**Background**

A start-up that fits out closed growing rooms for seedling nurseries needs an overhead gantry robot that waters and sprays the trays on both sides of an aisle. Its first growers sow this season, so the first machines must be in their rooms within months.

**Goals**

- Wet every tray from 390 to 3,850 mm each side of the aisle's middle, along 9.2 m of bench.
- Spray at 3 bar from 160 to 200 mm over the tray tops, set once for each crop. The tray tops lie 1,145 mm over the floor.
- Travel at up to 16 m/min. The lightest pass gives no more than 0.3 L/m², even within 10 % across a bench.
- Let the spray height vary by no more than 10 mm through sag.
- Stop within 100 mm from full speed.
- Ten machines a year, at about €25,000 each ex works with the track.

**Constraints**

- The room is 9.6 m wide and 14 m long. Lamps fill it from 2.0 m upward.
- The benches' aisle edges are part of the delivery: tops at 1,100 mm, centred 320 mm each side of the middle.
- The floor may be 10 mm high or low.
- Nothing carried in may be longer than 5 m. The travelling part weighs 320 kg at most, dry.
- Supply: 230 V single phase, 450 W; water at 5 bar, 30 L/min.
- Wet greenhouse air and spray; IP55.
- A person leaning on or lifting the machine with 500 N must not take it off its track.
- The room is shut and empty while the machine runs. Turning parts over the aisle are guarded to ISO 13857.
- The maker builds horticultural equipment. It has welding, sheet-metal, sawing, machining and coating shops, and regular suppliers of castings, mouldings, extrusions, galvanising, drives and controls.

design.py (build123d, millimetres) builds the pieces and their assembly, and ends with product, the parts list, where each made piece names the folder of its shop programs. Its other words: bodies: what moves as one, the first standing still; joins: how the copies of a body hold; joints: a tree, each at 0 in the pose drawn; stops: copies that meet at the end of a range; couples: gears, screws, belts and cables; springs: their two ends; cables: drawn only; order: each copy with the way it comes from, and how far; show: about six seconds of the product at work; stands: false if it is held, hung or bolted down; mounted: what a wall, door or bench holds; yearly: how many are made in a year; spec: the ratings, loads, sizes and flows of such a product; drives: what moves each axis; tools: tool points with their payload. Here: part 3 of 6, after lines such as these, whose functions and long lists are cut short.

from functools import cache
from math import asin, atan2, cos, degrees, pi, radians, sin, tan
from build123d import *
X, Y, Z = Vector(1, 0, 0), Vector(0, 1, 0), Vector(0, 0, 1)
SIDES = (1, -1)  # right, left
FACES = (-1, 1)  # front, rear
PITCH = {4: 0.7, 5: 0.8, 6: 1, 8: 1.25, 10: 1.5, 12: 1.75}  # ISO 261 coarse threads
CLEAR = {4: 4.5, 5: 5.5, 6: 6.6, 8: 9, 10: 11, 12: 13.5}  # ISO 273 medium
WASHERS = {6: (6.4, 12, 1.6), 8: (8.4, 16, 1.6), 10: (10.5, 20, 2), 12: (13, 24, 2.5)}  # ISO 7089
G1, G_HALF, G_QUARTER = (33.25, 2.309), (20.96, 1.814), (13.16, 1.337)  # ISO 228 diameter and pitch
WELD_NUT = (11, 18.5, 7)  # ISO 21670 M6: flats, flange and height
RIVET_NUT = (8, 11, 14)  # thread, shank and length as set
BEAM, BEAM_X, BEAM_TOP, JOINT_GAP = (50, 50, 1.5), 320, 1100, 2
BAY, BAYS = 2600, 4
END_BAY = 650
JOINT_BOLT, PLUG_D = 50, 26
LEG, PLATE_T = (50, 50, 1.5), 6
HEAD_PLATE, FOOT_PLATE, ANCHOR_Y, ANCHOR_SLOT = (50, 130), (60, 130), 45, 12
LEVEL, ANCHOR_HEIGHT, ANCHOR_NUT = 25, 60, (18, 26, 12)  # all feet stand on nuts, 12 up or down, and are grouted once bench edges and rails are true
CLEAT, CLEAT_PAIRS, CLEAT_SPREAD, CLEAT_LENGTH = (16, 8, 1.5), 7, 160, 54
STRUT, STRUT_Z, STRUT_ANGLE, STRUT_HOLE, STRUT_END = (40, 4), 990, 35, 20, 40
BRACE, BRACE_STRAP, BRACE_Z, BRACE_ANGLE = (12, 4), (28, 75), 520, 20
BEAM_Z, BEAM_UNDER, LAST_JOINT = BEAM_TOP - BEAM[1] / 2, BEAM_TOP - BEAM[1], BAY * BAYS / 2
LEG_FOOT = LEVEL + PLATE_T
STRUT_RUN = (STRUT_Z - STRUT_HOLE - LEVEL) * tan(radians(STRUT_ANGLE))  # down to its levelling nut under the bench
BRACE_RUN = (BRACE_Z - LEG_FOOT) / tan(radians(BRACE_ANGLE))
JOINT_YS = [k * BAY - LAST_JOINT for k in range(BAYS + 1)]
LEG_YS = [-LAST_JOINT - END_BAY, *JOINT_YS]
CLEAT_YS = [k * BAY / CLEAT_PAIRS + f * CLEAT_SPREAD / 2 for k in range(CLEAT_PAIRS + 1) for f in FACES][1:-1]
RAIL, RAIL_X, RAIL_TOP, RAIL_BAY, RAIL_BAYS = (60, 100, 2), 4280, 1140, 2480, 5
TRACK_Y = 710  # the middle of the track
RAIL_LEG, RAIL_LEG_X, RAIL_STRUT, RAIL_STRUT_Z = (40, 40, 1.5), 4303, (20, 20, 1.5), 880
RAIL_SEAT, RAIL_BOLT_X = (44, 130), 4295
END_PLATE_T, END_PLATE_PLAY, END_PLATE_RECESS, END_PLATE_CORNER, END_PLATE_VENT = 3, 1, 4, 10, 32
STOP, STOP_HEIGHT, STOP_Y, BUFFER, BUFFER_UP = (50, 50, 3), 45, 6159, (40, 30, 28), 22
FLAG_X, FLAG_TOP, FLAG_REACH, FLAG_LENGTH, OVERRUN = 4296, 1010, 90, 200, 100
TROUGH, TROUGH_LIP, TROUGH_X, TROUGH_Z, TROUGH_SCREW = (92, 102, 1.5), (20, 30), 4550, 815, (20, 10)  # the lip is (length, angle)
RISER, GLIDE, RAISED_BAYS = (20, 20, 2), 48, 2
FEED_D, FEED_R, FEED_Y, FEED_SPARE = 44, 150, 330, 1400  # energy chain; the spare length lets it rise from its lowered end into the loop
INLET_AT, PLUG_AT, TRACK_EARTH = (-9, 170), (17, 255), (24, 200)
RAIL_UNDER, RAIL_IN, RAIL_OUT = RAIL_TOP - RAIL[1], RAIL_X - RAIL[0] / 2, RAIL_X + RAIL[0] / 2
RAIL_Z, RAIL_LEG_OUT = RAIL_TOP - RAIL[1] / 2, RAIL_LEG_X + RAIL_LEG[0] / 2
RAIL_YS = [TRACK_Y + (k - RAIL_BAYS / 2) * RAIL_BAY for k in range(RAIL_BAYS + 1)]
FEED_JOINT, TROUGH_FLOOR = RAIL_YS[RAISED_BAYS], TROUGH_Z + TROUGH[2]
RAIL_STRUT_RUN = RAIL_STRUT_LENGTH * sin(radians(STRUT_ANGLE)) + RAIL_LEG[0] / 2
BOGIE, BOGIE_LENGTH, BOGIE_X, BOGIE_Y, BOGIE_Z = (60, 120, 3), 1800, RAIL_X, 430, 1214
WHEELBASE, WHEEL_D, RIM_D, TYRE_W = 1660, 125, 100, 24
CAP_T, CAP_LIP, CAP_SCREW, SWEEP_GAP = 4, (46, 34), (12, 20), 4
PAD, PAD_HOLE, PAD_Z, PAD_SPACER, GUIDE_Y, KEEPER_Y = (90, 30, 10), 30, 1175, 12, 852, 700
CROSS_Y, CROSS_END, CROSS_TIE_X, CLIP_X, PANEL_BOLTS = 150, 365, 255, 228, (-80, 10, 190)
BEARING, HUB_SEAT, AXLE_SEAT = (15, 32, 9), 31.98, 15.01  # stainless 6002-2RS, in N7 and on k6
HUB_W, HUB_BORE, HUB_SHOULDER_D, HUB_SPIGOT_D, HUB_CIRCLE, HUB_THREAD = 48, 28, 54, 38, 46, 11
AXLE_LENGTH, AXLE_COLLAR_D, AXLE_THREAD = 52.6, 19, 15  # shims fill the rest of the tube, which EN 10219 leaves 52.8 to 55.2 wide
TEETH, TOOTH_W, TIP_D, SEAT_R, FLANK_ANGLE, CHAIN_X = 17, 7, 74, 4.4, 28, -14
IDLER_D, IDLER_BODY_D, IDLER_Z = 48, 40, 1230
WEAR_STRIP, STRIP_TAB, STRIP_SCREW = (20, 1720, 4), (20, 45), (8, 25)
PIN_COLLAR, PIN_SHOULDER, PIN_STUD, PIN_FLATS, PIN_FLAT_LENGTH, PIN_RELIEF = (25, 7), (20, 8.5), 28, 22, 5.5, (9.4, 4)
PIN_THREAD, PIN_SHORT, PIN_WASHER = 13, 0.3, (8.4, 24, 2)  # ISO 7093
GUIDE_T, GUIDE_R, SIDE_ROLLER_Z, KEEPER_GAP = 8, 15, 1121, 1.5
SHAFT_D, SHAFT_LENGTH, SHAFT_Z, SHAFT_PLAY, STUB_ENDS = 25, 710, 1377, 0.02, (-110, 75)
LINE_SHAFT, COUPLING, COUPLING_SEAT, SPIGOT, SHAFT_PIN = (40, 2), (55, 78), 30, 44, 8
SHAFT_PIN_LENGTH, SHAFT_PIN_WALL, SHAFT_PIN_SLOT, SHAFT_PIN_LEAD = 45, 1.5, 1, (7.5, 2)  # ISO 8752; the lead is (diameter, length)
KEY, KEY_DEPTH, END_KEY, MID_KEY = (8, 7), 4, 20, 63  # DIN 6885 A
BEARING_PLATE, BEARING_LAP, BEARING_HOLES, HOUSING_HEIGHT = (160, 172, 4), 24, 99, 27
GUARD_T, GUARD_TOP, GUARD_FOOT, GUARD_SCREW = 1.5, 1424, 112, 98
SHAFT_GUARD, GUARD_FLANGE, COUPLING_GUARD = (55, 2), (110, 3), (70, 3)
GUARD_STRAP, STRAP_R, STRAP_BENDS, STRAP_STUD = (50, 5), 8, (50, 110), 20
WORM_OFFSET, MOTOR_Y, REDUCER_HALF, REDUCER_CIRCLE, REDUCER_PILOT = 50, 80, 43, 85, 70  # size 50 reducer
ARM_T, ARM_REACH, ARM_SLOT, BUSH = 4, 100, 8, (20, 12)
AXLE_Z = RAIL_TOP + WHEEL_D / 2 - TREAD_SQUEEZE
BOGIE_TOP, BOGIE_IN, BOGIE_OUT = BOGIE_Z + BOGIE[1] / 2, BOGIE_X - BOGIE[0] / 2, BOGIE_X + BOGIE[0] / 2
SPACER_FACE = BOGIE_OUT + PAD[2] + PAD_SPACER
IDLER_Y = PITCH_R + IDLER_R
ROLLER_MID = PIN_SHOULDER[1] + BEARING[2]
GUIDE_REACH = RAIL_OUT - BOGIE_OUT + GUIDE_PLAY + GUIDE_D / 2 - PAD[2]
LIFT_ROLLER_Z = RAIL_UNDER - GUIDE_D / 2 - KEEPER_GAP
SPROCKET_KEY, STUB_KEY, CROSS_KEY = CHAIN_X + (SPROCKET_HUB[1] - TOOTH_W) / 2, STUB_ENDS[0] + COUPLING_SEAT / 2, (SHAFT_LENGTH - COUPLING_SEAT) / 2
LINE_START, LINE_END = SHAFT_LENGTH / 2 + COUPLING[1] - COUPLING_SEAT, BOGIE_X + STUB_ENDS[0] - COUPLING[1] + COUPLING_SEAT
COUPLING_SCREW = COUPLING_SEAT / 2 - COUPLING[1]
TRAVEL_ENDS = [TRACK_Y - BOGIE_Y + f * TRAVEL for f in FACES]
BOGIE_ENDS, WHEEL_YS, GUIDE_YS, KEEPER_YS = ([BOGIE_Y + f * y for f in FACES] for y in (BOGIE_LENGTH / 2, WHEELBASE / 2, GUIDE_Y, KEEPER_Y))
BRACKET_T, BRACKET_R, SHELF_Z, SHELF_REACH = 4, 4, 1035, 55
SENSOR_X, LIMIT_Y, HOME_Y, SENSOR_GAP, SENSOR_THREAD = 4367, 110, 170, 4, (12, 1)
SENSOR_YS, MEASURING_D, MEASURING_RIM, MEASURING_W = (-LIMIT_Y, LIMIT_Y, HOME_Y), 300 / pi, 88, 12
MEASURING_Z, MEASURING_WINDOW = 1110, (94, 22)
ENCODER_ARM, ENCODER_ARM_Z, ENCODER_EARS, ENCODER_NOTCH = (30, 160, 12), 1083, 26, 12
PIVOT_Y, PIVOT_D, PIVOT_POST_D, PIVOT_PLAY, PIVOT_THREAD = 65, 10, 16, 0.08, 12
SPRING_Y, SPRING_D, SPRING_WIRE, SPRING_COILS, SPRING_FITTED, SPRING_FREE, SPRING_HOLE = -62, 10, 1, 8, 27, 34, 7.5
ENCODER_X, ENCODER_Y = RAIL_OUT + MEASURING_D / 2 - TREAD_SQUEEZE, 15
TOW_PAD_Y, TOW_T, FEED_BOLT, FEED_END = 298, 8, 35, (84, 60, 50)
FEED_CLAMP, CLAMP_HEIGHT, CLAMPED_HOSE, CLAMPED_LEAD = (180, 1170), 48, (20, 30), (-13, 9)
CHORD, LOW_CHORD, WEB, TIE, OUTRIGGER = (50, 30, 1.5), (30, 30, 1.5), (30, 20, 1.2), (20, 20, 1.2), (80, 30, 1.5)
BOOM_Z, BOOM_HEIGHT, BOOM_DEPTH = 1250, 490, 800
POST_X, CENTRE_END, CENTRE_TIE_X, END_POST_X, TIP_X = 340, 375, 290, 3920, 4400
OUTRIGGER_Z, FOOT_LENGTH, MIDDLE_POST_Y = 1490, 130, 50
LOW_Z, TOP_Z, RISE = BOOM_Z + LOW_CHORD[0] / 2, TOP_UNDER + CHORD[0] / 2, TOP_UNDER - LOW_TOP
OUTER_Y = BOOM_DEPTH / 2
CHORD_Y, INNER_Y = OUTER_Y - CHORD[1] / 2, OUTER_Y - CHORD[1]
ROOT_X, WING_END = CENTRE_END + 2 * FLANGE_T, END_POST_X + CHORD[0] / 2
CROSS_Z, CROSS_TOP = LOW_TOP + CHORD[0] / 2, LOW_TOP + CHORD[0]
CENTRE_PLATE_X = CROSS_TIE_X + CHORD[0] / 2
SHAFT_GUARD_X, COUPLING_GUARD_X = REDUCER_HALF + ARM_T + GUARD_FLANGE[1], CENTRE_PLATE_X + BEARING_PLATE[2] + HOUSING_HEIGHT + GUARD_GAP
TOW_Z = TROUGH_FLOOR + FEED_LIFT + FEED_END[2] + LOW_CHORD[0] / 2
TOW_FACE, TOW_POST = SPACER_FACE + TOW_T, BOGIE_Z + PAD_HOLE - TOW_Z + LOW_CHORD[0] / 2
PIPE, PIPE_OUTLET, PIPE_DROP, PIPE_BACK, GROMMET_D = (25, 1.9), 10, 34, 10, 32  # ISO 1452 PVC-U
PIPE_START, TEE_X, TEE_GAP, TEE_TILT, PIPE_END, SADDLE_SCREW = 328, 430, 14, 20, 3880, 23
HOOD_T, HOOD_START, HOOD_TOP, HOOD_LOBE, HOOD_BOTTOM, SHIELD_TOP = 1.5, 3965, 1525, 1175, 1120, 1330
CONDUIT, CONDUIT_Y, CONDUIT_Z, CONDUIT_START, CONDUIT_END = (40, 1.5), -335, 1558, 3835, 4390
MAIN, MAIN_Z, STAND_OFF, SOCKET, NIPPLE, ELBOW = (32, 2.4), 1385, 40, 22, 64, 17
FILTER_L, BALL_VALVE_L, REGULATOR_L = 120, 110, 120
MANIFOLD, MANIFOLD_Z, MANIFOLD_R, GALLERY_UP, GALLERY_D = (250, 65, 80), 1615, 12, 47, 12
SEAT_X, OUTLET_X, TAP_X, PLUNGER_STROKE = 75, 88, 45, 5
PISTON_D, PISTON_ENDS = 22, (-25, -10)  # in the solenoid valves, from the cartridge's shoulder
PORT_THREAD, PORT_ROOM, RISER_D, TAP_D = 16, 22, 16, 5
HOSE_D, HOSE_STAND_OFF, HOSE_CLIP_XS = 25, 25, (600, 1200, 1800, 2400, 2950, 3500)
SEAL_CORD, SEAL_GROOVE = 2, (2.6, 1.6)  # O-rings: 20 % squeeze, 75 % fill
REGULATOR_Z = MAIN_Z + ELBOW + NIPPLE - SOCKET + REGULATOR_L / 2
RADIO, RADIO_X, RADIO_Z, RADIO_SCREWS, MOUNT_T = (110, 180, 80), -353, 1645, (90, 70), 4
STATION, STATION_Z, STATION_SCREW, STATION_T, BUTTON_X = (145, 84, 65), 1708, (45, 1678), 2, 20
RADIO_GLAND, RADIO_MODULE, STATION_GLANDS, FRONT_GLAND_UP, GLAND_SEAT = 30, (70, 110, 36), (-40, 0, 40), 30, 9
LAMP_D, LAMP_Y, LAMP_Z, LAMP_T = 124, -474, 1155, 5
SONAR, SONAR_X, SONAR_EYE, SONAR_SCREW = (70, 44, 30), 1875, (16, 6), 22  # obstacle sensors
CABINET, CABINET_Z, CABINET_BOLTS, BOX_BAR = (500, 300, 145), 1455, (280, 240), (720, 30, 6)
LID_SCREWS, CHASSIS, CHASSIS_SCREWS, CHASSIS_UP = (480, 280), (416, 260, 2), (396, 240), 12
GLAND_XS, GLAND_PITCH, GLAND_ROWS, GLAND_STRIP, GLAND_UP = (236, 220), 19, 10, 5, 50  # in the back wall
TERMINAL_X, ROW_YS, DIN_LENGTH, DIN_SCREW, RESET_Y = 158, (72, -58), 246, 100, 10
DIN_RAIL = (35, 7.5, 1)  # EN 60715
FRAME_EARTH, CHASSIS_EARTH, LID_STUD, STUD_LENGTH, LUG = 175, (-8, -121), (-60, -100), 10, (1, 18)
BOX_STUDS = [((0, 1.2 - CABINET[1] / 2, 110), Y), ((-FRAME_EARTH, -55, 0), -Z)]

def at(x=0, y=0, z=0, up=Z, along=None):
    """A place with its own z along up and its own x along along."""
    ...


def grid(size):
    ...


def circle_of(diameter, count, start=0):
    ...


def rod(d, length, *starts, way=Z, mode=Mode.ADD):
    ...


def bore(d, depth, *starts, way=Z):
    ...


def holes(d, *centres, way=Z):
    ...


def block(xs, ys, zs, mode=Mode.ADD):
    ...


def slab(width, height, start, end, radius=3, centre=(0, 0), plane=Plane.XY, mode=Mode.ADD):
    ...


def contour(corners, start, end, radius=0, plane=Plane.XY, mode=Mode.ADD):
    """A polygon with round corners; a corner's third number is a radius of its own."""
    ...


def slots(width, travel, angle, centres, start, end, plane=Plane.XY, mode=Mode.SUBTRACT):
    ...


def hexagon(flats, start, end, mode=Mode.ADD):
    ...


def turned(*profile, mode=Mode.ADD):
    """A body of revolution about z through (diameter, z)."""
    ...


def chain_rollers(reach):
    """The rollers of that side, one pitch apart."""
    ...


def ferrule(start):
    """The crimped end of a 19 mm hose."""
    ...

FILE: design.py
def make_feed_tee():
    """The run lies along x, and the hose leaves along z."""
    half = TEE_GAP + 19
    with BuildPart() as part:
        rod(33, 2 * half, (-half, 0, 0), way=X)
        rod(24, 24, (0, 0))
        ferrule(24)
        holes(20, (0, 0, 0), way=X)
        bore(16, 24, (0, 0))
        for s in SIDES:
            bore(PIPE[0] + 0.1, 19, (s * TEE_GAP, 0, 0), way=s * X)
    return part.part


def make_flush_cap():
    with BuildPart() as part:
        turned((PIPE[0] + 0.1, -19), (33, -19), (33, -2), (44, -2), (44, 12), (40, 14), (0, 14), (0, 0), (PIPE[0] + 0.1, 0))
    return part.part


def make_conduit_holder():
    foot, bolt = HOOD_T - INNER_Y - CONDUIT_Y, OUTRIGGER_Z - CONDUIT_Z
    with BuildPart() as part:
        contour([(foot, bolt - 14), (foot + 15, bolt - 14), (foot + 15, -40), (30, -24), (30, 30, 14), (foot, 30, 14)], -14, 14, 3, Plane.YZ)
        holes(CONDUIT[0], (0, 0, 0), way=X)
        holes(CLEAR[6], (0, 0, bolt), way=Y)
    return part.part


def make_conduit_bush():
    d, inside = CONDUIT[0], CONDUIT[0] - 2 * CONDUIT[1]
    with BuildPart() as part:
        turned((inside - 5, -12), (inside - 1, -12), (inside + 0.6, -10), (inside + 0.6, 0), (d, 0), (d, 3), (inside - 2, 3), (inside - 5, 1))
    return part.part


def sockets(length):
    """The passage of a fitting along z, with a cement socket at each end."""
    holes(25, (0, 0))
    for s in SIDES:
        bore(MAIN[0] + 0.1, SOCKET, (0, 0, s * length / 2), way=-s * Z)


def union_nuts(length):
    for s in SIDES:
        rod(52, 18, (0, 0, s * (length / 2 - 20)), way=s * Z)


def seal_groove(size):
    """In the shoulder of a fitting with a parallel pipe thread."""
    width, depth = SEAL_GROOVE
    turned((size[0], 0), (size[0] + 2 * width, 0), (size[0] + 2 * width, depth), (size[0], depth), mode=Mode.SUBTRACT)


def o_ring(inside):
    with BuildPart() as part:
        Torus((inside + SEAL_CORD) / 2, SEAL_CORD / 2)
    return part.part


def make_inlet_tail():
    with BuildPart() as part:
        turned((16, -SOCKET), (MAIN[0], -SOCKET), (MAIN[0], 6), (16, 6))
        ferrule(6)
    return part.part


def make_ball_valve():
    """The stem points along +y."""
    with BuildPart() as part:
        Cylinder(21, BALL_VALVE_L)
        Cylinder(26, 50)
        rod(62, 20, (0, 0, 24), (0, 0, -44))
        rod(22, 34, (0, 0), way=Y)
        sockets(BALL_VALVE_L)
        Sphere(20.05, mode=Mode.SUBTRACT)
        bore(12.1, 34, (0, 0), way=Y)
    return part.part


def make_valve_ball():
    with BuildPart() as part:
        Sphere(20)
        rod(12, 36, (0, 0), way=Y)
        holes(25, (0, 0))
        slots(20, 60, 0, [(0, 0)], 34.2, 48, Plane.ZX, Mode.ADD)
    return part.part


def make_filter():
    """The bowl hangs toward -y."""
    with BuildPart() as part:
        Cylinder(21, FILTER_L)
        rod(70, 60, (0, 26, 0), way=-Y)
        rod(60, 122, (0, 0), way=-Y)
        union_nuts(FILTER_L)
        sockets(FILTER_L)
        bore(52, 132, (0, 16, 0), way=-Y)
    return part.part


def make_elbow():
    with BuildPart() as part:
        Box(42, 42, 42)
        fillet(part.edges(), 4)
        for way in (X, Z):
            rod(40, ELBOW + SOCKET, (0, 0), way=way)
        for way in (X, Z):
            bore(MAIN[0] + 0.1, SOCKET, way * ELBOW, way=way)
        bore(26, 40, (-14, 0, 0), way=X)
        bore(24, 40, (0, 0))
    return part.part

def make_regulator():
    with BuildPart() as part:
        Cylinder(21, REGULATOR_L)
        rod(60, 58, (0, 24, 0), way=-Y)
        rod(38, 80, (0, 0), way=-Y)
        rod(24, 96, (0, 0), way=-Y)
        union_nuts(REGULATOR_L)
        sockets(REGULATOR_L)
    return part.part


def make_adaptor():
    spigot = REGULATOR_Z + REGULATOR_L / 2 - SOCKET - MANIFOLD_Z
    with BuildPart() as part:
        rod(MAIN[0], -spigot, (0, 0))
        rod(G1[0], PORT_THREAD - 2, (0, 0), way=-Z)
        hexagon(41, 0, 12)
        seal_groove(G1)
        holes(24, (0, 0))
    return part.part


def make_outlet_tail():
    with BuildPart() as part:
        rod(G_HALF[0], PORT_THREAD - 2, (0, 0), way=-Z)
        hexagon(30, 0, 8)
        seal_groove(G_HALF)
        ferrule(8)
        holes(16, (0, 0))
    return part.part


def make_solenoid_valve():
    """A cartridge with its coil, and a plug toward +x."""
    with BuildPart() as part:
        turned((0, -30), (28, -30), (28, 2 - PORT_THREAD), (G1[0], 2 - PORT_THREAD), (G1[0], 10), (56, 10), (56, 66), (44, 70), (44, 94), (38, 100), (0, 100))
        hexagon(46, 0, 10)
        seal_groove(G1)
        block((20, 56), (-15, 15), (25, 55))
        bore(12.06, 70, (0, 0, -30))
        bore(PISTON_D + 0.06, 30, (0, 0, PISTON_ENDS[1] + 1), way=-Z)
    return part.part


def make_plunger():
    """Inlet water bleeds behind the piston and presses the disc on its seat; the coil opens a pilot that lets it off to the outlet."""
    face, (front, back) = SEAT_X + PLUNGER_STROKE - MANIFOLD[0] / 2, PISTON_ENDS
    with BuildPart() as part:
        turned((0, face), (18, face), (18, face + 5), (12, face + 5), (12, 40), (0, 40))
        rod(PISTON_D, back - front, (0, 0, front))
    return part.part


def make_gauge():
    with BuildPart() as part:
        turned((0, -12), (G_QUARTER[0], -12), (G_QUARTER[0], 10), (50, 10), (50, 34), (45, 34), (45, 32), (0, 32))
        hexagon(22, 0, 10)
        seal_groove(G_QUARTER)
    return part.part


def make_pressure_switch():
    with BuildPart() as part:
        turned((0, -12), (G_QUARTER[0], -12), (G_QUARTER[0], 10), (24, 10), (24, 28), (0, 28))
        hexagon(24, 0, 10)
        seal_groove(G_QUARTER)
        slab(26, 30, 28, 44)
    return part.part


def pipe_clip(d, stand_off, width, insert):
    half = d / 2 + 5
    with BuildPart() as part:
        contour([(-half, -half, half - 2), (stand_off, -half), (stand_off, half), (-half, half, half - 2)], -width / 2, width / 2, 2)
        holes(d, (0, 0))
        bore(6, insert, (stand_off, 0, 0), way=-X)
    return part.part


def make_pipe_clip():
    return pipe_clip(MAIN[0], STAND_OFF, 16, 16)


def make_hose_clip():
    return pipe_clip(HOSE_D, HOSE_STAND_OFF, 14, STUD_LENGTH + 1)


def make_feed_clamp():
    with BuildPart() as part:
        contour([(-22, 0), (38, 0), (38, CLAMP_HEIGHT), (-22, CLAMP_HEIGHT)], -10, 10, 3, Plane.XZ)
        for d, (x, z) in ((HOSE_D, CLAMPED_HOSE), (10, CLAMPED_LEAD)):
            holes(d, (x, 0, z), way=Y)
        holes(CLEAR[6], (0, 0))
    return part.part


# ---------------------------------------------------------------- Bought electrics


def make_warning_lamp():
    with BuildPart() as part:
        turned((0, 16), (20, 16), (20, 0), (74, 0), (74, -43), (0, -43))
    return part.part


def make_lamp_globe():
    with BuildPart() as part:
        with Locations((0, 0, LAMP_Z - BOOM_Z + LAMP_T)):
            Sphere(LAMP_D / 2)
            Sphere(LAMP_D / 2 - 3, mode=Mode.SUBTRACT)
        split(bisect_by=Plane.XY.offset(-43), keep=Keep.BOTTOM)
    return part.part


def make_obstacle_sensor():
    """Looks along z, with a sender and a receiver side by side."""
    (width, height, depth), (eye, recess) = SONAR, SONAR_EYE
    with BuildPart() as part:
        slab(width, height, 0, depth, 6)
        bore(eye, recess, *[(s * eye, 0, depth) for s in SIDES], way=-Z)
        bore(6, 12, *[(s * SONAR_SCREW, 0) for s in SIDES])
    return part.part


def make_radio_box():
    width, height, depth = RADIO
    with BuildPart() as part:
        slab(width, height, 0, depth - 15, 8)
        bore(12, GLAND_SEAT, (RADIO_GLAND, -height / 2, FRONT_GLAND_UP), way=Y)
        slab(width - 6, height - 6, 4, depth, 5, mode=Mode.SUBTRACT)
        slab(*RADIO_MODULE[:2], 4, RADIO_MODULE[2])
        rod(12, 12, *grid(RADIO_SCREWS))
        bore(5, 10, *grid(RADIO_SCREWS))
    return part.part


def make_radio_lid():
    width, height, _ = RADIO
    with BuildPart() as part:
        slab(width, height, 0, 15, 8)
        fillet(part.edges().group_by(Axis.Z)[-1], 4)
        slab(width - 6, height - 6, 0, 12, 5, mode=Mode.SUBTRACT)
    return part.part


def make_button_station():
    width, height, depth = STATION
    with BuildPart() as part:
        slab(width, height, 0, depth, 6)
        fillet(part.edges().group_by(Axis.Z)[-1], 3)
        bore(12, GLAND_SEAT, *[(x, -height / 2, FRONT_GLAND_UP) for x in STATION_GLANDS], way=Y)
        bore(22.3, 40, *[(s * BUTTON_X, -4, depth) for s in SIDES], way=-Z)
        bore(5, 12, *[(s * STATION_SCREW[0], STATION_SCREW[1] - STATION_Z) for s in SIDES])
    return part.part


def button(head, height, shank):
    """For a 22 mm panel hole, IEC 60947-5-1."""
    with BuildPart() as part:
        turned((0, -shank), (22, -shank), (22, 0), (29, 0), (29, 5), (20, 5), (20, height - 8), (head, height - 8), (head, height - 3), (head - 10, height), (0, height))
    return part.part


def make_main_switch_knob():
    with BuildPart() as part:
        turned((0, -14), (22, -14), (22, 0), (50, 0), (50, 8), (0, 8))
        slots(12, 38, 90, [(0, 0)], 8, 28, mode=Mode.ADD)
    return part.part


def make_contact_block():
    with BuildPart() as part:
        slab(40, 40, 0, 42)
        bore(22, 14, (0, 0))
    return part.part


# Glands: side, row from the lowest, thread, cable
GLANDS = {"right valve": (1, 1, 12, 5), "station": (1, 2, 12, 6), "motor": (1, 4, 16, 10), "brake": (1, 5, 12, 6),
          "right front sensor": (1, 7, 12, 5), "supply": (1, 8, 16, 10), "right rear sensor": (1, 9, 12, 5),
          "left valve": (-1, 1, 12, 5), "radio": (-1, 2, 12, 6), "left front sensor": (-1, 4, 12, 5), "left rear sensor": (-1, 5, 12, 5),
          "home": (-1, 6, 12, 4), "front limit": (-1, 7, 12, 4), "encoder": (-1, 8, 12, 5), "rear limit": (-1, 9, 12, 4)}


def gland_mouth(side, row):
    """In the control box's own coordinates, whose x runs to the left; the rows zigzag."""
    return Vector(-side * GLAND_XS[row % 2], (row - (GLAND_ROWS - 1) / 2) * GLAND_PITCH, 0)


def make_control_box():
    width, height, depth = CABINET
    with BuildPart() as part:
        slab(width, height, 0, depth, 4)
        slab(width - 2.4, height - 2.4, 1.2, depth - 4, 2.8, mode=Mode.SUBTRACT)
        slab(width - 34, height - 34, 2, depth, 8, mode=Mode.SUBTRACT)
        for s in SIDES:
            block((s * (GLAND_XS[1] - 10), s * (width / 2 - 1)), (-105, 105), (1, GLAND_STRIP))
        rod(12, CHASSIS_UP, *grid(CHASSIS_SCREWS))
        bore(6, 10, *[(x, y, 2) for x, y in grid(CHASSIS_SCREWS)])
        rod(12, 11, *[(x, y, depth) for x, y in grid(LID_SCREWS)], way=-Z)
        bore(6, 10, *[(x, y, depth) for x, y in grid(LID_SCREWS)], way=-Z)
        rod(16, 11, *grid(CABINET_BOLTS))
        bore(8, 10, *grid(CABINET_BOLTS))
        for foot, way in BOX_STUDS:
            rod(6, STUD_LENGTH, foot, way=way)
        for side, row, thread, _ in GLANDS.values():
            bore(thread, GLAND_STRIP, gland_mouth(side, row))
    return part.part


def make_box_lid():
    width, height, _ = CABINET
    with BuildPart() as part:
        slab(width + 4, height + 4, -12, 2, 6)
        slab(width + 1, height + 1, -12, 0, 4.5, mode=Mode.SUBTRACT)
        holes(CLEAR[6], *grid(LID_SCREWS))
        rod(6, STUD_LENGTH, LID_STUD, way=-Z)
        holes(22.3, *[(s * TERMINAL_X, ROW_YS[0]) for s in SIDES], (TERMINAL_X, RESET_Y))
    return part.part


def make_earth_lug():
    t, reach = LUG
    with BuildPart() as part:
        rod(12, t, (0, 0))
        block((0, reach), (-2.5, 2.5), (0, t))
        rod(5, 8, (reach, 0, 3), way=-X)
        holes(6.4, (0, 0))
    return part.part


def make_mounting_rail():
    width, height, t = DIN_RAIL
    half = [(13.5, 0), (13.5, height - t), (width / 2, height - t), (width / 2, height), (13.5 - t, height), (13.5 - t, t)]
    with BuildPart() as part:
        contour([*half, *[(-y, z) for y, z in half[::-1]]], -DIN_LENGTH / 2, DIN_LENGTH / 2, plane=Plane.YZ)
        holes(CLEAR[4], *[(s * DIN_SCREW, 0) for s in SIDES])
    return part.part


def rail_unit(width, height, depth):
    """A stepped case whose two hooks snap behind the flanges of the mounting rail."""
    edge, under = DIN_RAIL[0] / 2, -DIN_RAIL[2]
    hook = [(edge - 1, 0), (edge - 1, 10), (edge, 10), (edge, under), (edge - 0.8, under), (edge, -3.5), (edge + 1.4, -3.5), (edge + 1.4, 10), (edge + 2.6, 10), (edge + 2.6, 0)]
    half = [*hook, (height / 2, 0), (height / 2, 0.7 * depth), (0.3 * height, 0.7 * depth), (0.3 * height, depth)]
    with BuildPart() as part:
        contour([*half, *[(-y, z) for y, z in half[::-1]]], -width / 2, width / 2, plane=Plane.YZ)
    return part.part


# ---------------------------------------------------------------- Pieces and their places

STEEL, STAINLESS, BAR_STAINLESS, ACETAL = "mild steel S235", "stainless steel 304", "stainless steel 303", "acetal (POM)"
HIGH_YIELD = "structural steel S355"  # tube in S355J2H, plate in the cold-forming grade S355MC
ALU_SHEET, ALU_TUBE, ALU_BAR = "aluminium 5052-H32", "aluminium 6063-T6", "aluminium 6061-T6"
RED, NAVY, IVORY, ZINC, BLACK, PVC_GREY = "#cc1a12 paint", "#141a36 paint", "#f6e0bc paint", "zinc steel", "black plastic", "#34383c plastic"
PIECES, PLACES = {}, {}


def listed(name, entry, places):
    """Enters a piece, and gives the names of its copies."""
    PIECES[name], PLACES[name] = entry, list(places)
    return [f"{name}-{k + 1}" for k in range(len(places))]


def made(name, material, finish, places, **more):
    return listed(name, {"folder": name.lower().replace(" ", "_"), "material": material, "finish": finish, **more}, places)


def bought(name, article, places, finish="stainless steel", **more):
    return listed(name, {"bought": article, "finish": finish, **more}, places)


def fastener(name, article, places):
    return bought(name, article, places, material=STAINLESS)


def bolted(name, d, length, grip, places, standard="ISO4017"):
    """Bolts and their lock nuts."""
    return (fastener(f"{name} bolt", f"{standard} M{d}x{length}", places),
            fastener(f"{name} nut", f"ISO7040 M{d}", [place * at(z=-grip, up=-Z) for place in places]))


def thread(size, start, way, length, male=False):
    d, pitch = size if isinstance(size, tuple) else (size, PITCH[size])
    return {"male": male, "d": d, "pitch": pitch, "from": list(Vector(start)), "to": list(Vector(start) + way * length)}


def blind_bolted(name, seats):
    """Rivet nuts in a tube's wall, with their washers and bolts; a seat is (place, grip)."""
    # The nuts are set after coating, and are drawn without their bulge
    return (bought(f"{name} rivet nut", "knurled blind rivet nut M8 with flush head", [seat * at(up=-Z) for seat, _ in seats], material=STAINLESS,
                   threads=[thread(8, (0, 0, 0), Z, RIVET_NUT[2])]),
            fastener(f"{name} washer", "ISO7089 M8", [seat * at(z=grip) for seat, grip in seats]),
            fastener(f"{name} bolt, thread lock", "ISO4017 M8x20", [seat * at(z=grip + WASHERS[8][2]) for seat, grip in seats]))


def place_of(copy):
    name, _, number = copy.rpartition("-")
    return PLACES[name][int(number) - 1]


def on(copies, *places):
    """Places given in the coordinates of each of these copies."""
    return [place_of(copy) * place for copy in copies for place in places or [at()]]


def point(copy, *local):
    return (place_of(copy) * Pos(*local)).position


def heading(copy, way=Z):
    return point(copy, *way) - point(copy, 0, 0, 0)


def both(*places):
    """On the right, and turned half round on the left."""
    return [Rot(0, 0, turn) * place for turn in (0, 180) for place in places]


def share(copies, k, parts=2):
    return copies[k * len(copies) // parts:(k + 1) * len(copies) // parts]


def leaning(x, y, z, across, toward, angle):
    """The foot of a web member that leans from across by angle."""
    c, s = cos(radians(angle)), sin(radians(angle))
    return at(x, y, z, across * c + toward * s, toward * c - across * s)


def bay_place(s, x, z, start, bay):
    return at(s * x, start + (bay - s * (bay - JOINT_GAP)) / 2, z, s * Y, s * X)


def flange_places(x):
    return [at(s * x, f * OUTER_Y, z, -f * v * X, -f * Y) for s in SIDES for z, v in ((BOOM_Z, 1), (BOOM_Z + BOOM_HEIGHT, -1)) for f in FACES]


# Bench edges
legs = made("Leg", STEEL, ZINC, [at(s * BEAM_X, y, LEG_FOOT) for s in SIDES for y in LEG_YS])
beams = made("Bench beam", STEEL, ZINC, [bay_place(s, BEAM_X, BEAM_Z, y, BAY) for s in SIDES for y in JOINT_YS[:-1]])
end_beams = made("End beam", STEEL, ZINC, [bay_place(s, BEAM_X, BEAM_Z, LEG_YS[0], END_BAY) for s in SIDES])
cleats = made("Cleat", STEEL, ZINC, [at(s * (BEAM_X - CLEAT_LENGTH / 2), y, BEAM_TOP + CLEAT[1] / 2, s * X) for ys in (
    [y + c for y in JOINT_YS[:-1] for c in CLEAT_YS], [-LAST_JOINT - c for c in CLEAT_YS[:3]]) for s in SIDES for y in ys])
bay_cleats, end_cleats = cleats[:-6], cleats[-6:]
cleat_plugs = bought("Cleat plug", "tube plug 16 x 8", on(cleats, at(up=-Z)), BLACK, material="LDPE")
beam_plugs = bought("Beam plug", "LDPE hole plug 26", [at(s * (BEAM_X - BEAM[0] / 2), y, BEAM_Z, -s * X) for s in SIDES for a, b in zip(LEG_YS, LEG_YS[1:])
                                                       for y in (a + JOINT_BOLT, b - JOINT_BOLT)], BLACK, material="LDPE")
beam_bolts, beam_nuts = bolted("Beam", 8, 20, PLATE_T + BEAM[2], [at(s * BEAM_X, p.position.Y, BEAM_UNDER - PLATE_T, -Z)
                                                                  for k, s in enumerate(SIDES) for p in on(share(beam_plugs, k))])
leg_struts = made("Leg strut", STEEL, ZINC, [at(s * (BEAM_X + LEG[0] / 2), JOINT_YS[0], 0, Z, s * X) for s in SIDES])
strut_bolts, strut_nuts = bolted("Strut", 8, 80, LEG[0] + STRUT[1], on(leg_struts, at(-LEG[0], 0, STRUT_Z, -X)))
leg_sockets = made("Leg socket", STEEL, ZINC, on(legs))
BRACED = [(leg, s) for k, s in enumerate(SIDES) for leg in share(legs, k)[2:4]]
BRACE_Y = -(LEG[1] + BRACE[1]) / 2
leg_braces = made("Leg brace", STEEL, ZINC, [at(*point(leg, 0, BRACE_Y, BRACE_Z - LEG_FOOT), -s * Y, s * X) * Rot(0, 0, -BRACE_ANGLE) for leg, s in BRACED])
brace_bolts, brace_nuts = bolted("Brace", 8, 70, LEG[1] + BRACE[1], [at(*point(leg, 0, BRACE_Y - BRACE[1] / 2, BRACE_Z - LEG_FOOT), -Y) for leg, _ in BRACED])
leg_sleeves = made("Leg sleeve", STEEL, ZINC, on(strut_bolts + brace_nuts, at(up=-Z)))
BENCH_FEET = on(legs, at(z=-PLATE_T)) + [at(*point(leg, s * BRACE_RUN, BRACE_Y, -PLATE_T)) for leg, s in BRACED]

# Track; every leg has a strut toward the bench, and the end legs one along the rail
rail_legs = made("Rail leg", STEEL, ZINC, [at(s * RAIL_LEG_X, y, LEG_FOOT) for s in SIDES for y in RAIL_YS])
STRUTTED = [(leg, way) for k, s in enumerate(SIDES) for row in [share(rail_legs, k)] for leg, way in (*[(leg, s * X) for leg in row], (row[0], -Y), (row[-1], Y))]
rail_struts = made("Rail strut", STEEL, ZINC, [leaning(*point(leg, *(-way * RAIL_STRUT_RUN)), Z, way, STRUT_ANGLE) for leg, way in STRUTTED])
foot_plates = made("Foot plate", STEEL, ZINC, BENCH_FEET + on(rail_legs, at(z=-PLATE_T))
                   + [at(*(point(leg, 0, 0, -PLATE_T) - way * RAIL_STRUT_RUN), Z, way) for leg, way in STRUTTED])
bench_feet = foot_plates[:len(BENCH_FEET)]
head_plates = made("Head plate", STEEL, ZINC, on(legs, at(z=BEAM_UNDER - PLATE_T - LEG_FOOT)))
rail_seats = made("Rail seat", STEEL, ZINC, [at(s * RAIL_LEG_X, y, RAIL_UNDER - PLATE_T, Z, s * X) for s in SIDES for y in RAIL_YS])
# The anchors reach 80 into the concrete and are drawn down to the floor; the two of the leg struts come last
levellers = bought("Levelling anchor", "M12 anchor stud for concrete, with levelling nut",
                   on(foot_plates, *[at(0, f * ANCHOR_Y, -LEVEL) for f in FACES]) + on(leg_struts, at(STRUT_RUN + STRUT_HOLE)), ZINC,
                   material=STEEL, threads=[thread(12, (0, 0, LEVEL), Z, ANCHOR_HEIGHT - LEVEL, True)])
leveller_nuts = bought("Anchor nut", "flange nut DIN 6923 M12", on(levellers[:-2], at(z=LEG_FOOT)) + on(levellers[-2:], at(z=LEVEL + STRUT[1])), ZINC, material=STEEL, threads=[thread(12, (0, 0, 0), Z, ANCHOR_NUT[2])])
rails = made("Rail", HIGH_YIELD, ZINC, [bay_place(s, RAIL_X, RAIL_Z, y, RAIL_BAY) for s in SIDES for y in RAIL_YS[:-1]])
end_rails = [share(rails, k)[n] for k in (0, 1) for n in (0, -1)]
rail_bolts = fastener("Rail bolt, thread lock", "ISO4017 M8x20", [at(s * RAIL_BOLT_X, y + bolt, RAIL_UNDER - PLATE_T, -Z) for s in SIDES for y in RAIL_YS[:-1]
                                                                  for bolt in (JOINT_BOLT, RAIL_BAY - JOINT_BOLT)])
rail_nuts = bought("Rail nut", "ISO4032 M8", on(rail_bolts, at(z=-PLATE_T - RAIL[2], up=-Z)), ZINC, material=STEEL)  # welded in, and tapped again after galvanising
# The end plates bear under the top wall, and their welds lie inside the tube's mouth
rail_end_plates = made("Rail end plate", STEEL, ZINC, on(rails, *[at(0, -END_PLATE_PLAY / 2, end - f * END_PLATE_RECESS, f * Z) for f, end in zip(FACES, (0, RAIL_BAY - JOINT_GAP))]))
stop_posts = made("Stop post", STEEL, ZINC, [at(s * BOGIE_X, TRACK_Y + f * STOP_Y, RAIL_TOP, Z, -f * Y) for s in SIDES for f in FACES])
post_plugs = bought("Post plug", "tube plug 50 x 50", on(stop_posts, at(z=STOP_HEIGHT)), BLACK, material="LDPE")
buffers = bought("Buffer", "rubber buffer 40 x 30 with M10 stud", on(stop_posts, at(STOP[0] / 2, 0, BUFFER_UP, X)), "black rubber",
                 material="rubber NR", threads=[thread(10, (0, 0, 0), -Z, 18, True)])
buffer_nuts = fastener("Buffer nut", "ISO7040 M10", on(buffers, at(z=-STOP[2], up=-Z)))
flags = made("Switch flag", STEEL, ZINC, [at(-FLAG_X, end + f * (LIMIT_Y - OVERRUN + FLAG_LENGTH / 2), RAIL_UNDER, Z, -X) for f, end in zip(FACES, TRAVEL_ENDS)])
trough_arms = made("Trough arm", STEEL, ZINC, [at(RAIL_LEG_OUT, y, TROUGH_Z - RAIL_LEG[0] / 2, X, Z) for y in RAIL_YS])
# The front troughs stand higher, so that the chain's upper run glides off its lower run onto their floor; its shoes pass outside the bolt heads
troughs = made("Trough", ALU_SHEET, "aluminium", [at(TROUGH_X, y + RAIL_BAY / 2, TROUGH_Z + (GLIDE if y < FEED_JOINT else 0)) for y in RAIL_YS[:-1]])
trough_walls = [wall for name, bays in (("Low trough wall", troughs[:RAISED_BAYS]), ("Trough wall", troughs[RAISED_BAYS:]))
                for wall in made(name, ALU_SHEET, "aluminium", on(bays, *[at(along=s * X) for s in SIDES]))]
risers = made("Trough riser", STEEL, ZINC, on(troughs[:RAISED_BAYS], *[at(s * TROUGH_SCREW[0], f * (RAIL_BAY / 2 - TROUGH_SCREW[1]), -GLIDE) for f in FACES for s in SIDES]))
riser_arms = [trough_arms[(k + 2) // 4] for k in range(len(risers))]
TROUGH_ENDS = [at(-f * TROUGH_SCREW[0], f * (RAIL_BAY / 2 - TROUGH_SCREW[1]), TROUGH[2]) for f in FACES]
riser_bolts, riser_nuts = bolted("Riser", 6, 60, TROUGH[2] + GLIDE + RAIL_LEG[2], on(troughs[:RAISED_BAYS], *TROUGH_ENDS), "ISO7380")
trough_bolts, trough_nuts = bolted("Trough", 6, 12, TROUGH[2] + RAIL_LEG[2], on(troughs[RAISED_BAYS:], *TROUGH_ENDS), "ISO7380")
water_inlet = bought("Water inlet", "bulkhead elbow G1 to 19 mm hose", [at(TROUGH_X + INLET_AT[0], FEED_JOINT + INLET_AT[1], TROUGH_FLOOR)], PVC_GREY,
                     material="PP", threads=[thread(G1, (0, 0, 0), -Z, 32, True)])
inlet_nut = bought("Inlet nut", "back nut G1", on(water_inlet, at(z=-TROUGH[2], up=-Z)), PVC_GREY, material="PP", threads=[thread(G1, (0, 0, 0), Z, G1[0] / 2)])
supply_plug = bought("Supply plug", "angled panel plug 230 V 16 A, 2 poles and earth, IP67", [at(TROUGH_X + PLUG_AT[0], FEED_JOINT + PLUG_AT[1], TROUGH_FLOOR)], "#2456a8 plastic",
                     material="PA6 V0", threads=[thread((20, 1.5), (0, 0, 0), -Z, 24, True)])
plug_nut = fastener("Plug nut", "ISO4035 M20x1.5", on(supply_plug, at(z=-TROUGH[2], up=-Z)))
TRACK_PIECES = list(PIECES)
# The moving end hangs under the tow bar, and the links next to it bend backward to a radius of 500, so that the upper run lies down and glides
ENERGY_CHAIN = "gliding energy chain R150, 7.9 m, 81 x 50 over its glide shoes 10 x 5, with reverse-bend links"
chain_brackets = bought("Chain bracket", f"end bracket with strain relief, sold with its {ENERGY_CHAIN}",
                        [at(TROUGH_X, FEED_JOINT + FEED_Y, TROUGH_FLOOR), at(TROUGH_X, FEED_Y, TOW_Z - LOW_CHORD[0] / 2, -Z)], BLACK, material="PA6")
anchor_bolts, anchor_nuts = bolted("Chain anchor", 6, 16, 5 + TROUGH[2], on(chain_brackets[:1], *[at(s * FEED_BOLT, 0, 5) for s in SIDES]), "ISO4762")
tow_bolts, tow_nuts = bolted("Tow", 6, 45, 5 + LOW_CHORD[0], on(chain_brackets[1:], *[at(s * FEED_BOLT, 0, 5) for s in SIDES]), "ISO4762")

# End carriages; the left one is guided on its rail, and the right one floats sideways
bogies = made("Right bogie tube", STEEL, RED, [at(BOGIE_X, 0, BOGIE_Z)]) + made("Left bogie tube", STEEL, RED, [at(-BOGIE_X, 0, BOGIE_Z, Z, -X)])
KEEPER_SEATS = [at(s * BOGIE_IN, y, PAD_Z, Z, -s * X) for s in SIDES for y in KEEPER_YS]
GUIDE_SEATS = [at(-x, y, PAD_Z, Z, way) for x, way in ((BOGIE_IN, X), (BOGIE_OUT, -X)) for y in GUIDE_YS]
pads = made("Pad", STEEL, RED, [at(BOGIE_OUT, TOW_PAD_Y, BOGIE_Z, X, Z), *[seat * at(up=X) for seat in KEEPER_SEATS + GUIDE_SEATS], at(-BOGIE_OUT, 0, PAD_Z, -X)])
bogie_pads = (pads[:3], pads[3:])
pad_spacers = made("Pad spacer", ALU_SHEET, "aluminium", on([pads[0], pads[-1]], at(z=PAD[2])))
bearing_plates = made("Bearing plate", STEEL, RED, both(at(CENTRE_PLATE_X, 0, SHAFT_Z, X)) + both(at(BOGIE_IN, 0, SHAFT_Z, -X, -Y), at(BOGIE_OUT, 0, SHAFT_Z, X)))
bogie_caps = made("Bogie cap", STEEL, RED, [Pos(0, BOGIE_Y) * place for place in both(*[at(BOGIE_X, f * BOGIE_LENGTH / 2, BOGIE_TOP - BOGIE[2], Z, f * X) for f in FACES])])
cap_nuts = bought("Bogie cap nut", "CLINCH M6", on(bogie_caps, *[at(s * CAP_SCREW[0], -CAP_SCREW[1], -CAP_T, -Z) for s in SIDES]), ZINC, material=STEEL)
cap_screws = fastener("Bogie cap screw, thread lock", "ISO7380 M6x12", on(bogie_caps, *[at(s * CAP_SCREW[0], -CAP_SCREW[1], BOGIE[2]) for s in SIDES]))
guards = made("Chain guard", ALU_SHEET, RED, both(at(BOGIE_X, 0, BOGIE_TOP)))
guard_nuts = bought("Guard nut", "flange weld nut ISO 21670 M6", on(guards, *[at(0, f * GUARD_SCREW, -BOGIE[2], -Z) for f in FACES]), RED, material=STEEL,
                    threads=[thread(6, (0, 0, 0), Z, WELD_NUT[2])])
guard_screws = fastener("Guard screw, thread lock", "ISO7380 M6x10", on(guards, *[at(0, f * GUARD_SCREW, GUARD_T) for f in FACES]))
STRIP_Z = BOGIE[2] - BOGIE[1] / 2
wear_strips = made("Wear strip", ACETAL, "white plastic", on(bogies[:1], at(z=STRIP_Z)) + on(bogies[1:], at(z=STRIP_Z + WEAR_STRIP[2], up=-Z)))
strip_bolts, strip_nuts = bolted("Strip", 6, 16, BOGIE[2] + WEAR_STRIP[2], on(bogies, *[at(STRIP_SCREW[0], f * STRIP_SCREW[1], -BOGIE[1] / 2, -Z) for f in FACES]), "ISO7380")

# Wheels and idlers, on the same axles
END_ROLLERS = [max(chain_rollers(abs(y)), key=lambda p: p.X) - abs(y) * X for y in WHEEL_YS]
WHEEL_PHASES = [f * (degrees(atan2(roller.Y, roller.X)) - 90) for s in SIDES for f, roller in zip(FACES, END_ROLLERS[::s])]
axles = made("Wheel axle", BAR_STAINLESS, "stainless steel", [Pos(0, middle) * place for middle, y, z in ((BOGIE_Y, WHEELBASE / 2, AXLE_Z), (0, IDLER_Y, IDLER_Z))
                                                              for place in both(*[at(BOGIE_X, f * y, z, X) for f in FACES])])
axle_spacers = made("Axle spacer", BAR_STAINLESS, "stainless steel", on(axles, *[at(z=s * HUB_W / 2, up=s * Z) for s in SIDES]))
axle_shims = fastener("Axle shim", "peel shim 8 x 20, 0.1 to 1.5 thick", on(axles, *[at(z=s * AXLE_LENGTH / 2, up=s * Z) for s in SIDES]))
axle_washers = fastener("Axle washer", "ISO7089 M8", on(axles, *[at(z=s * BOGIE[0] / 2, up=s * Z) for s in SIDES]))
axle_screws = fastener("Axle screw, thread lock", "ISO7380 M8x16", on(axle_washers, at(z=WASHERS[8][2])))
hubs = made("Wheel hub", ALU_BAR, "aluminium", [place * Rot(0, 0, phase) for place, phase in zip(on(axles), WHEEL_PHASES)])
tyres = bought("Tyre", "polyurethane tyre 125/100 x 24, 92 Shore A, for bonding", on(hubs, at(z=HUB_W / 2 - TYRE_W)), "#7a2a14 plastic", material="TPU")
wheel_sprockets = made("Wheel sprocket", STAINLESS, "stainless steel", on(hubs, at(z=CHAIN_X)))
sprocket_screws = fastener("Sprocket screw, thread lock", "ISO4762 M4x16", on(wheel_sprockets, *[at(x, y, -TOOTH_W / 2, -Z) for x, y in circle_of(HUB_CIRCLE, 4)]))
idlers = made("Idler", ACETAL, "white plastic", on(axles[4:]))

# Side rollers and anti-lift rollers
side_plates, keeper_plates = (made(name, HIGH_YIELD, RED, [seat * at(PAD[2]) for seat in seats]) for name, seats in (("Guide plate", GUIDE_SEATS), ("Keeper plate", KEEPER_SEATS)))
guide_plates = side_plates + keeper_plates
guide_bolts = fastener("Guide bolt, thread lock", "ISO4017 M10x20", on(guide_plates, *[at(GUIDE_T, s * PAD_HOLE, 0, X) for s in SIDES]))
pins = made("Roller pin", BAR_STAINLESS, "stainless steel", on(side_plates, at(GUIDE_REACH, 0, SIDE_ROLLER_Z + ROLLER_MID - PAD_Z, -Z))
            + on(keeper_plates, at(0, 0, LIFT_ROLLER_Z - PAD_Z, -X)),
            threads=[thread(12, (0, 0, -PIN_RELIEF[1]), -Z, PIN_STUD - PIN_RELIEF[1], True), thread(8, (0, 0, ROLLER_MID + BEARING[2] - PIN_SHORT), -Z, PIN_THREAD)])
pin_washers = fastener("Pin washer", "ISO7089 M12", on(pins, at(z=-GUIDE_T, up=-Z)))
pin_nuts = fastener("Pin nut", "ISO7040 M12", on(pin_washers, at(z=WASHERS[12][2])))
end_washers = fastener("Pin end washer", "large washer ISO 7093 8", on(pins, at(z=ROLLER_MID + BEARING[2])))
end_screws = fastener("Pin end screw, thread lock", "ISO7380 M8x12", on(end_washers, at(z=PIN_WASHER[2])))
guide_rollers = made("Guide roller", ACETAL, "#27458f plastic", on(pins, at(z=ROLLER_MID)))
inner_rings = bought("Bearing inner ring", "BEARING 6002", on(axles, *[at(z=s * (HUB_W / 2 - BEARING[2]), up=s * Z) for s in SIDES]) + on(pins, at(z=PIN_SHOULDER[1]), at(z=ROLLER_MID)))
outer_rings = bought("Bearing outer ring", "BEARING 6002", on(inner_rings))

# Travel drive; bearings and their bolts are listed middle, right, left
GEARMOTOR = "worm gearbox 30:1, size 50, with 0.25 kW 1400 rpm 230 V induction motor and 4 N m spring brake, IP65, fan cowl with slots of 6 mm at most"
FLANGE_UNIT = "sealed flange bearing unit FL205, 25 mm stainless insert in a polyester housing"
shaft = made("Cross shaft", BAR_STAINLESS, "stainless steel", [at(0, 0, SHAFT_Z, X)])

stub_shafts = made("Stub shaft", BAR_STAINLESS, "stainless steel", both(at(BOGIE_X, 0, SHAFT_Z, X)))
line_shafts = made("Line shaft", ALU_TUBE, "aluminium", both(at(LINE_START, 0, SHAFT_Z, X)))
couplings = bought("Shaft coupling", "jaw coupling size 24, 60 N m, with a keyed hub 25 H7 and a hub for tube 40 x 2", both(at(LINE_START, 0, SHAFT_Z, X), at(LINE_END, 0, SHAFT_Z, -X, -Y)),
                   "aluminium", material=ALU_BAR, grams=420, threads=[thread(6, (SHAFT_D / 2, 0, COUPLING_SCREW), X, 14)])
# The pins' leads stand clear of the tube, so that their full diameter bears in its wall
shaft_pins = bought("Shaft pin", f"slotted spring pin ISO 8752 {SHAFT_PIN} x {SHAFT_PIN_LENGTH}", on(couplings, at(0, -SHAFT_PIN_LENGTH / 2, SPIGOT / 2, Y)),
                    material="stainless spring steel 301")
KEY_Z = SHAFT_Z + SHAFT_D / 2 - KEY_DEPTH
mid_key = fastener("Reducer key", "parallel key DIN 6885 A 8 x 7 x 63", [at(0, 0, KEY_Z)])
end_keys = fastener("Hub key", "parallel key DIN 6885 A 8 x 7 x 20", [place for x in (CROSS_KEY, BOGIE_X + STUB_KEY, BOGIE_X + SPROCKET_KEY) for place in both(at(x, 0, KEY_Z))])
cross_keys, stub_keys, sprocket_keys = (share(end_keys, k, 3) for k in range(3))
drive_sprockets = bought("Drive sprocket", "sprocket 08B-1, 17 teeth, bore 25 H7 with keyway", on(stub_shafts, at(z=CHAIN_X)),
                         material=STAINLESS, threads=[thread(6, (SHAFT_D / 2, 0, 13), X, 13)])
chains = bought("Roller chain", "stainless roller chain 08B-1", [at(s * (BOGIE_X + CHAIN_X), 0, AXLE_Z, X) for s in SIDES], material=STAINLESS, grams=2700)
housings = bought("Bearing housing", FLANGE_UNIT, on(bearing_plates, at(z=BEARING_PLATE[2])), BLACK, material="PBT-GF30", grams=120)
inserts = bought("Bearing insert", FLANGE_UNIT, on(housings), material="stainless steel 420", grams=190, threads=[thread(6, (0, SHAFT_D / 2, 31.5), Y, 4.5)])
housing_bolts, housing_nuts = bolted("Bearing", 10, 35, BEARING_PLATE[2] + 14, on(bearing_plates, *[at(s * BEARING_HOLES / 2, up=-Z, along=Y) for s in SIDES]))
SHAFT_R = (SHAFT_D - SHAFT_PLAY) / 2
set_screws = fastener("Set screw", "ISO4026 M6x6", on(inserts, at(0, SHAFT_R + 6, 31.5, Y)) + on(drive_sprockets, at(SHAFT_R + 6, 0, 13, X))
                      + on(couplings, at(SHAFT_R + 6, 0, COUPLING_SCREW, X)))
insert_screws, hub_screws, coupling_screws = set_screws[:6], set_screws[6:8], set_screws[8:]
reducer = bought("Reducer case", GEARMOTOR, on(shaft), "#30343a paint", material="aluminium A380", grams=2000,
                 threads=[thread(8, (x, y, s * REDUCER_HALF), -s * Z, 10) for s in SIDES for x, y in circle_of(REDUCER_CIRCLE, 4, 45)])
worm_wheel = bought("Worm wheel", GEARMOTOR, on(shaft), "brass", material="phosphor bronze", grams=1100)
worm = bought("Worm", GEARMOTOR, [at(0, MOTOR_Y, SHAFT_Z + WORM_OFFSET, Y, -X)], "steel", material="hardened shaft steel", grams=400)
stator = bought("Motor stator", GEARMOTOR, on(worm), "#30343a paint", material="aluminium A380", grams=3900)
rotor = bought("Motor rotor", GEARMOTOR, on(worm), "steel", material="steel C45", grams=1500)
brake = bought("Motor brake", GEARMOTOR, on(worm), "blackened steel", material="steel C45", grams=750)
cowl = bought("Fan cowl", GEARMOTOR, on(worm), "#30343a paint", material="steel DC01", grams=250)
torque_lug = made("Torque lug", STEEL, RED, [at(REDUCER_HALF + BUSH[1] - 4, -ARM_REACH, SHAFT_Z, X)])
torque_arm = made("Torque arm", STAINLESS, "stainless steel", on(shaft, at(z=REDUCER_HALF)))
# The bolt clamps the bush's steel sleeve, which is drawn in one with the rubber
torque_bush = bought("Torque bush", "rubber bush 8 x 20 x 12 with steel sleeve", on(torque_arm, at(-ARM_REACH)), "black rubber", material="rubber EPDM")
torque_bolt, torque_nut = bolted("Torque", 8, 30, ARM_T + BUSH[1], on(torque_lug, at(z=ARM_T)))

# Fixed guards close in all that turns over the aisle
shaft_guards = made("Shaft guard", ALU_TUBE, RED, both(at(SHAFT_GUARD_X, 0, SHAFT_Z, X)))
guard_flanges = made("Guard flange", ALU_SHEET, RED, on(shaft_guards, at(z=-GUARD_FLANGE[1])))
guard_ring = made("Guard ring", ALU_SHEET, "aluminium", on(guard_flanges[1:], at(z=-ARM_T)))
arm_screws, ring_screws = (fastener(f"{name} screw, thread lock", "ISO4762 M8x16", on([flange], *[at(x, y, GUARD_FLANGE[1]) for x, y in circle_of(REDUCER_CIRCLE, 4, 45)]))
                           for name, flange in zip(("Torque arm", "Guard ring"), guard_flanges))
coupling_guards = made("Coupling guard", ALU_TUBE, RED, both(at(COUPLING_GUARD_X, 0, SHAFT_Z, X)))
guard_straps = made("Guard strap", ALU_SHEET, RED, both(at(COUPLING_GUARD_X + GUARD_STRAP[0] / 2, 0, CROSS_TOP)))
strap_studs = bought("Strap stud", f"weld stud M8 x {STRAP_STUD}", on(guard_straps, *[at(0, f * CROSS_Y) for f in FACES]), material=STAINLESS,
                     threads=[thread(8, (0, 0, 0), Z, STRAP_STUD, True)])
strap_washers = fastener("Strap washer", "large washer ISO 7093 8", on(strap_studs, at(z=GUARD_STRAP[1])))
strap_nuts = fastener("Strap nut", "ISO7040 M8", on(strap_washers, at(z=PIN_WASHER[2])))

# Measuring wheel, sensors and tow bar
ENCODER = "incremental encoder, 1024 pulses, 24 V, IP65, with 300 mm measuring wheel"
sensor_bracket = made("Sensor bracket", STAINLESS, "stainless steel", [at(-SPACER_FACE, 0, PAD_Z, Z, -X)],
                      threads=[thread(SENSOR_THREAD, (SENSOR_X - SPACER_FACE, y, SHELF_Z - PAD_Z), Z, BRACKET_T) for y in SENSOR_YS]
                      + [thread(6, (0, ENCODER_Y + SPRING_Y, ENCODER_ARM_Z + ENCODER_ARM[2] / 2 - PAD_Z), X, BRACKET_T)])
sensors = bought("Limit and home sensor", "inductive proximity switch M12, 8 mm, not flush, 24 V", on(sensor_bracket, *[at(SENSOR_X - SPACER_FACE, y, FLAG_TOP + SENSOR_GAP - PAD_Z)
                 for y in SENSOR_YS]), material=STAINLESS, grams=30, threads=[thread(SENSOR_THREAD, (0, 0, 48), -Z, 48, True)])
sensor_nuts = fastener("Sensor nut", "ISO4035 M12x1", on(sensors, at(z=SHELF_Z - FLAG_TOP - SENSOR_GAP, up=-Z)))
pivot_post = made("Pivot post", BAR_STAINLESS, "stainless steel", on(sensor_bracket, at(ENCODER_X - SPACER_FACE, ENCODER_Y + PIVOT_Y, SHELF_Z + BRACKET_T - PAD_Z)))
pivot_screw = fastener("Pivot screw, thread lock", "ISO7380 M6x12", on(pivot_post, at(z=-BRACKET_T, up=-Z)))
encoder_arm = made("Encoder arm", ACETAL, BLACK, on(sensor_bracket, at(ENCODER_X - SPACER_FACE, ENCODER_Y, ENCODER_ARM_Z - PAD_Z)))
pivot_clip = bought("Pivot clip", "DIN6799 8", on(encoder_arm, at(0, PIVOT_Y, ENCODER_ARM[2] + 0.2)), material="stainless spring steel 301")
encoder = bought("Encoder", ENCODER, on(encoder_arm), "aluminium", material=ALU_BAR, grams=120)
measuring_wheel = bought("Measuring wheel", ENCODER, on(encoder_arm), BLACK, material="PA6", grams=70)
measuring_tread = bought("Measuring tread", "rubber tread of the measuring wheel", on(encoder_arm, at(z=MEASURING_Z - ENCODER_ARM_Z - MEASURING_W / 2)), "black rubber", material="rubber NBR")
encoder_screws = fastener("Encoder screw", "ISO4762 M4x16", on(encoder, *[at(0, f * ENCODER_EARS, -3, -Z) for f in FACES]))
spring = made("Encoder spring", STAINLESS, "stainless steel", on(encoder_arm, at(ENCODER_ARM[0] / 2, SPRING_Y, ENCODER_ARM[2] / 2, X)))
spring_washer = fastener("Spring washer", "ISO7089 M6", on(spring, at(z=SPRING_FITTED)))
spring_screw = fastener("Spring screw", "ISO4762 M6x70", on(spring_washer, at(z=WASHERS[6][2])))
spring_nut = fastener("Spring lock nut", "ISO4035 M6", on(sensor_bracket, at(BRACKET_T, ENCODER_Y + SPRING_Y, ENCODER_ARM_Z + ENCODER_ARM[2] / 2 - PAD_Z, X)))
tow_plate = made("Tow plate", STEEL, RED, [at(SPACER_FACE, TOW_PAD_Y, BOGIE_Z, X)], threads=[thread(6, (FEED_CLAMP[0] - TOW_PAD_Y, FEED_CLAMP[1] - BOGIE_Z), Z, TOW_T)])
tow_post = made("Tow post", STEEL, RED, [at(TOW_FACE + LOW_CHORD[0] / 2, FEED_Y, TOW_Z - LOW_CHORD[0] / 2)])
tow_bar = made("Tow bar", STEEL, RED, [at(TOW_FACE + LOW_CHORD[0], FEED_Y, TOW_Z, X, Z)])
feed_clamp = bought("Feed clamp", "twin clamp for 25 mm hose and 10 mm cable", [at(TOW_FACE, *FEED_CLAMP, X)], BLACK, material="PP")
feed_clamp_bolt = fastener("Feed clamp bolt, thread lock", "ISO4017 M6x55", on(feed_clamp, at(z=CLAMP_HEIGHT)))
tow_plate_bolts = fastener("Tow plate bolt, thread lock", "ISO4017 M10x35", on(tow_plate, *[at(0, s * PAD_HOLE, TOW_T) for s in SIDES]))
bracket_bolts = fastener("Bracket bolt, thread lock", "ISO4017 M10x30", on(sensor_bracket, *[at(BRACKET_T, f * PAD_HOLE, 0, X) for f in FACES]))

# Centre frame and wings; a piece that both have lists the centre's copies first
centre_lows = made("Centre low chord", STEEL, RED, [at(-CENTRE_END, f * CHORD_Y, LOW_Z, X, Z) for f in FACES])
centre_tops = made("Centre top chord", STEEL, RED, [at(-CENTRE_END, f * CHORD_Y, TOP_Z, X, Z) for f in FACES])
low_chords = made("Low chord", STEEL, RED, [at(s * ROOT_X, f * CHORD_Y, LOW_Z, s * X, Z) for s in SIDES for f in FACES])
front_chords = made("Front chord", STEEL, RED, [at(s * ROOT_X, -CHORD_Y, TOP_Z, s * X, Z) for s in SIDES])
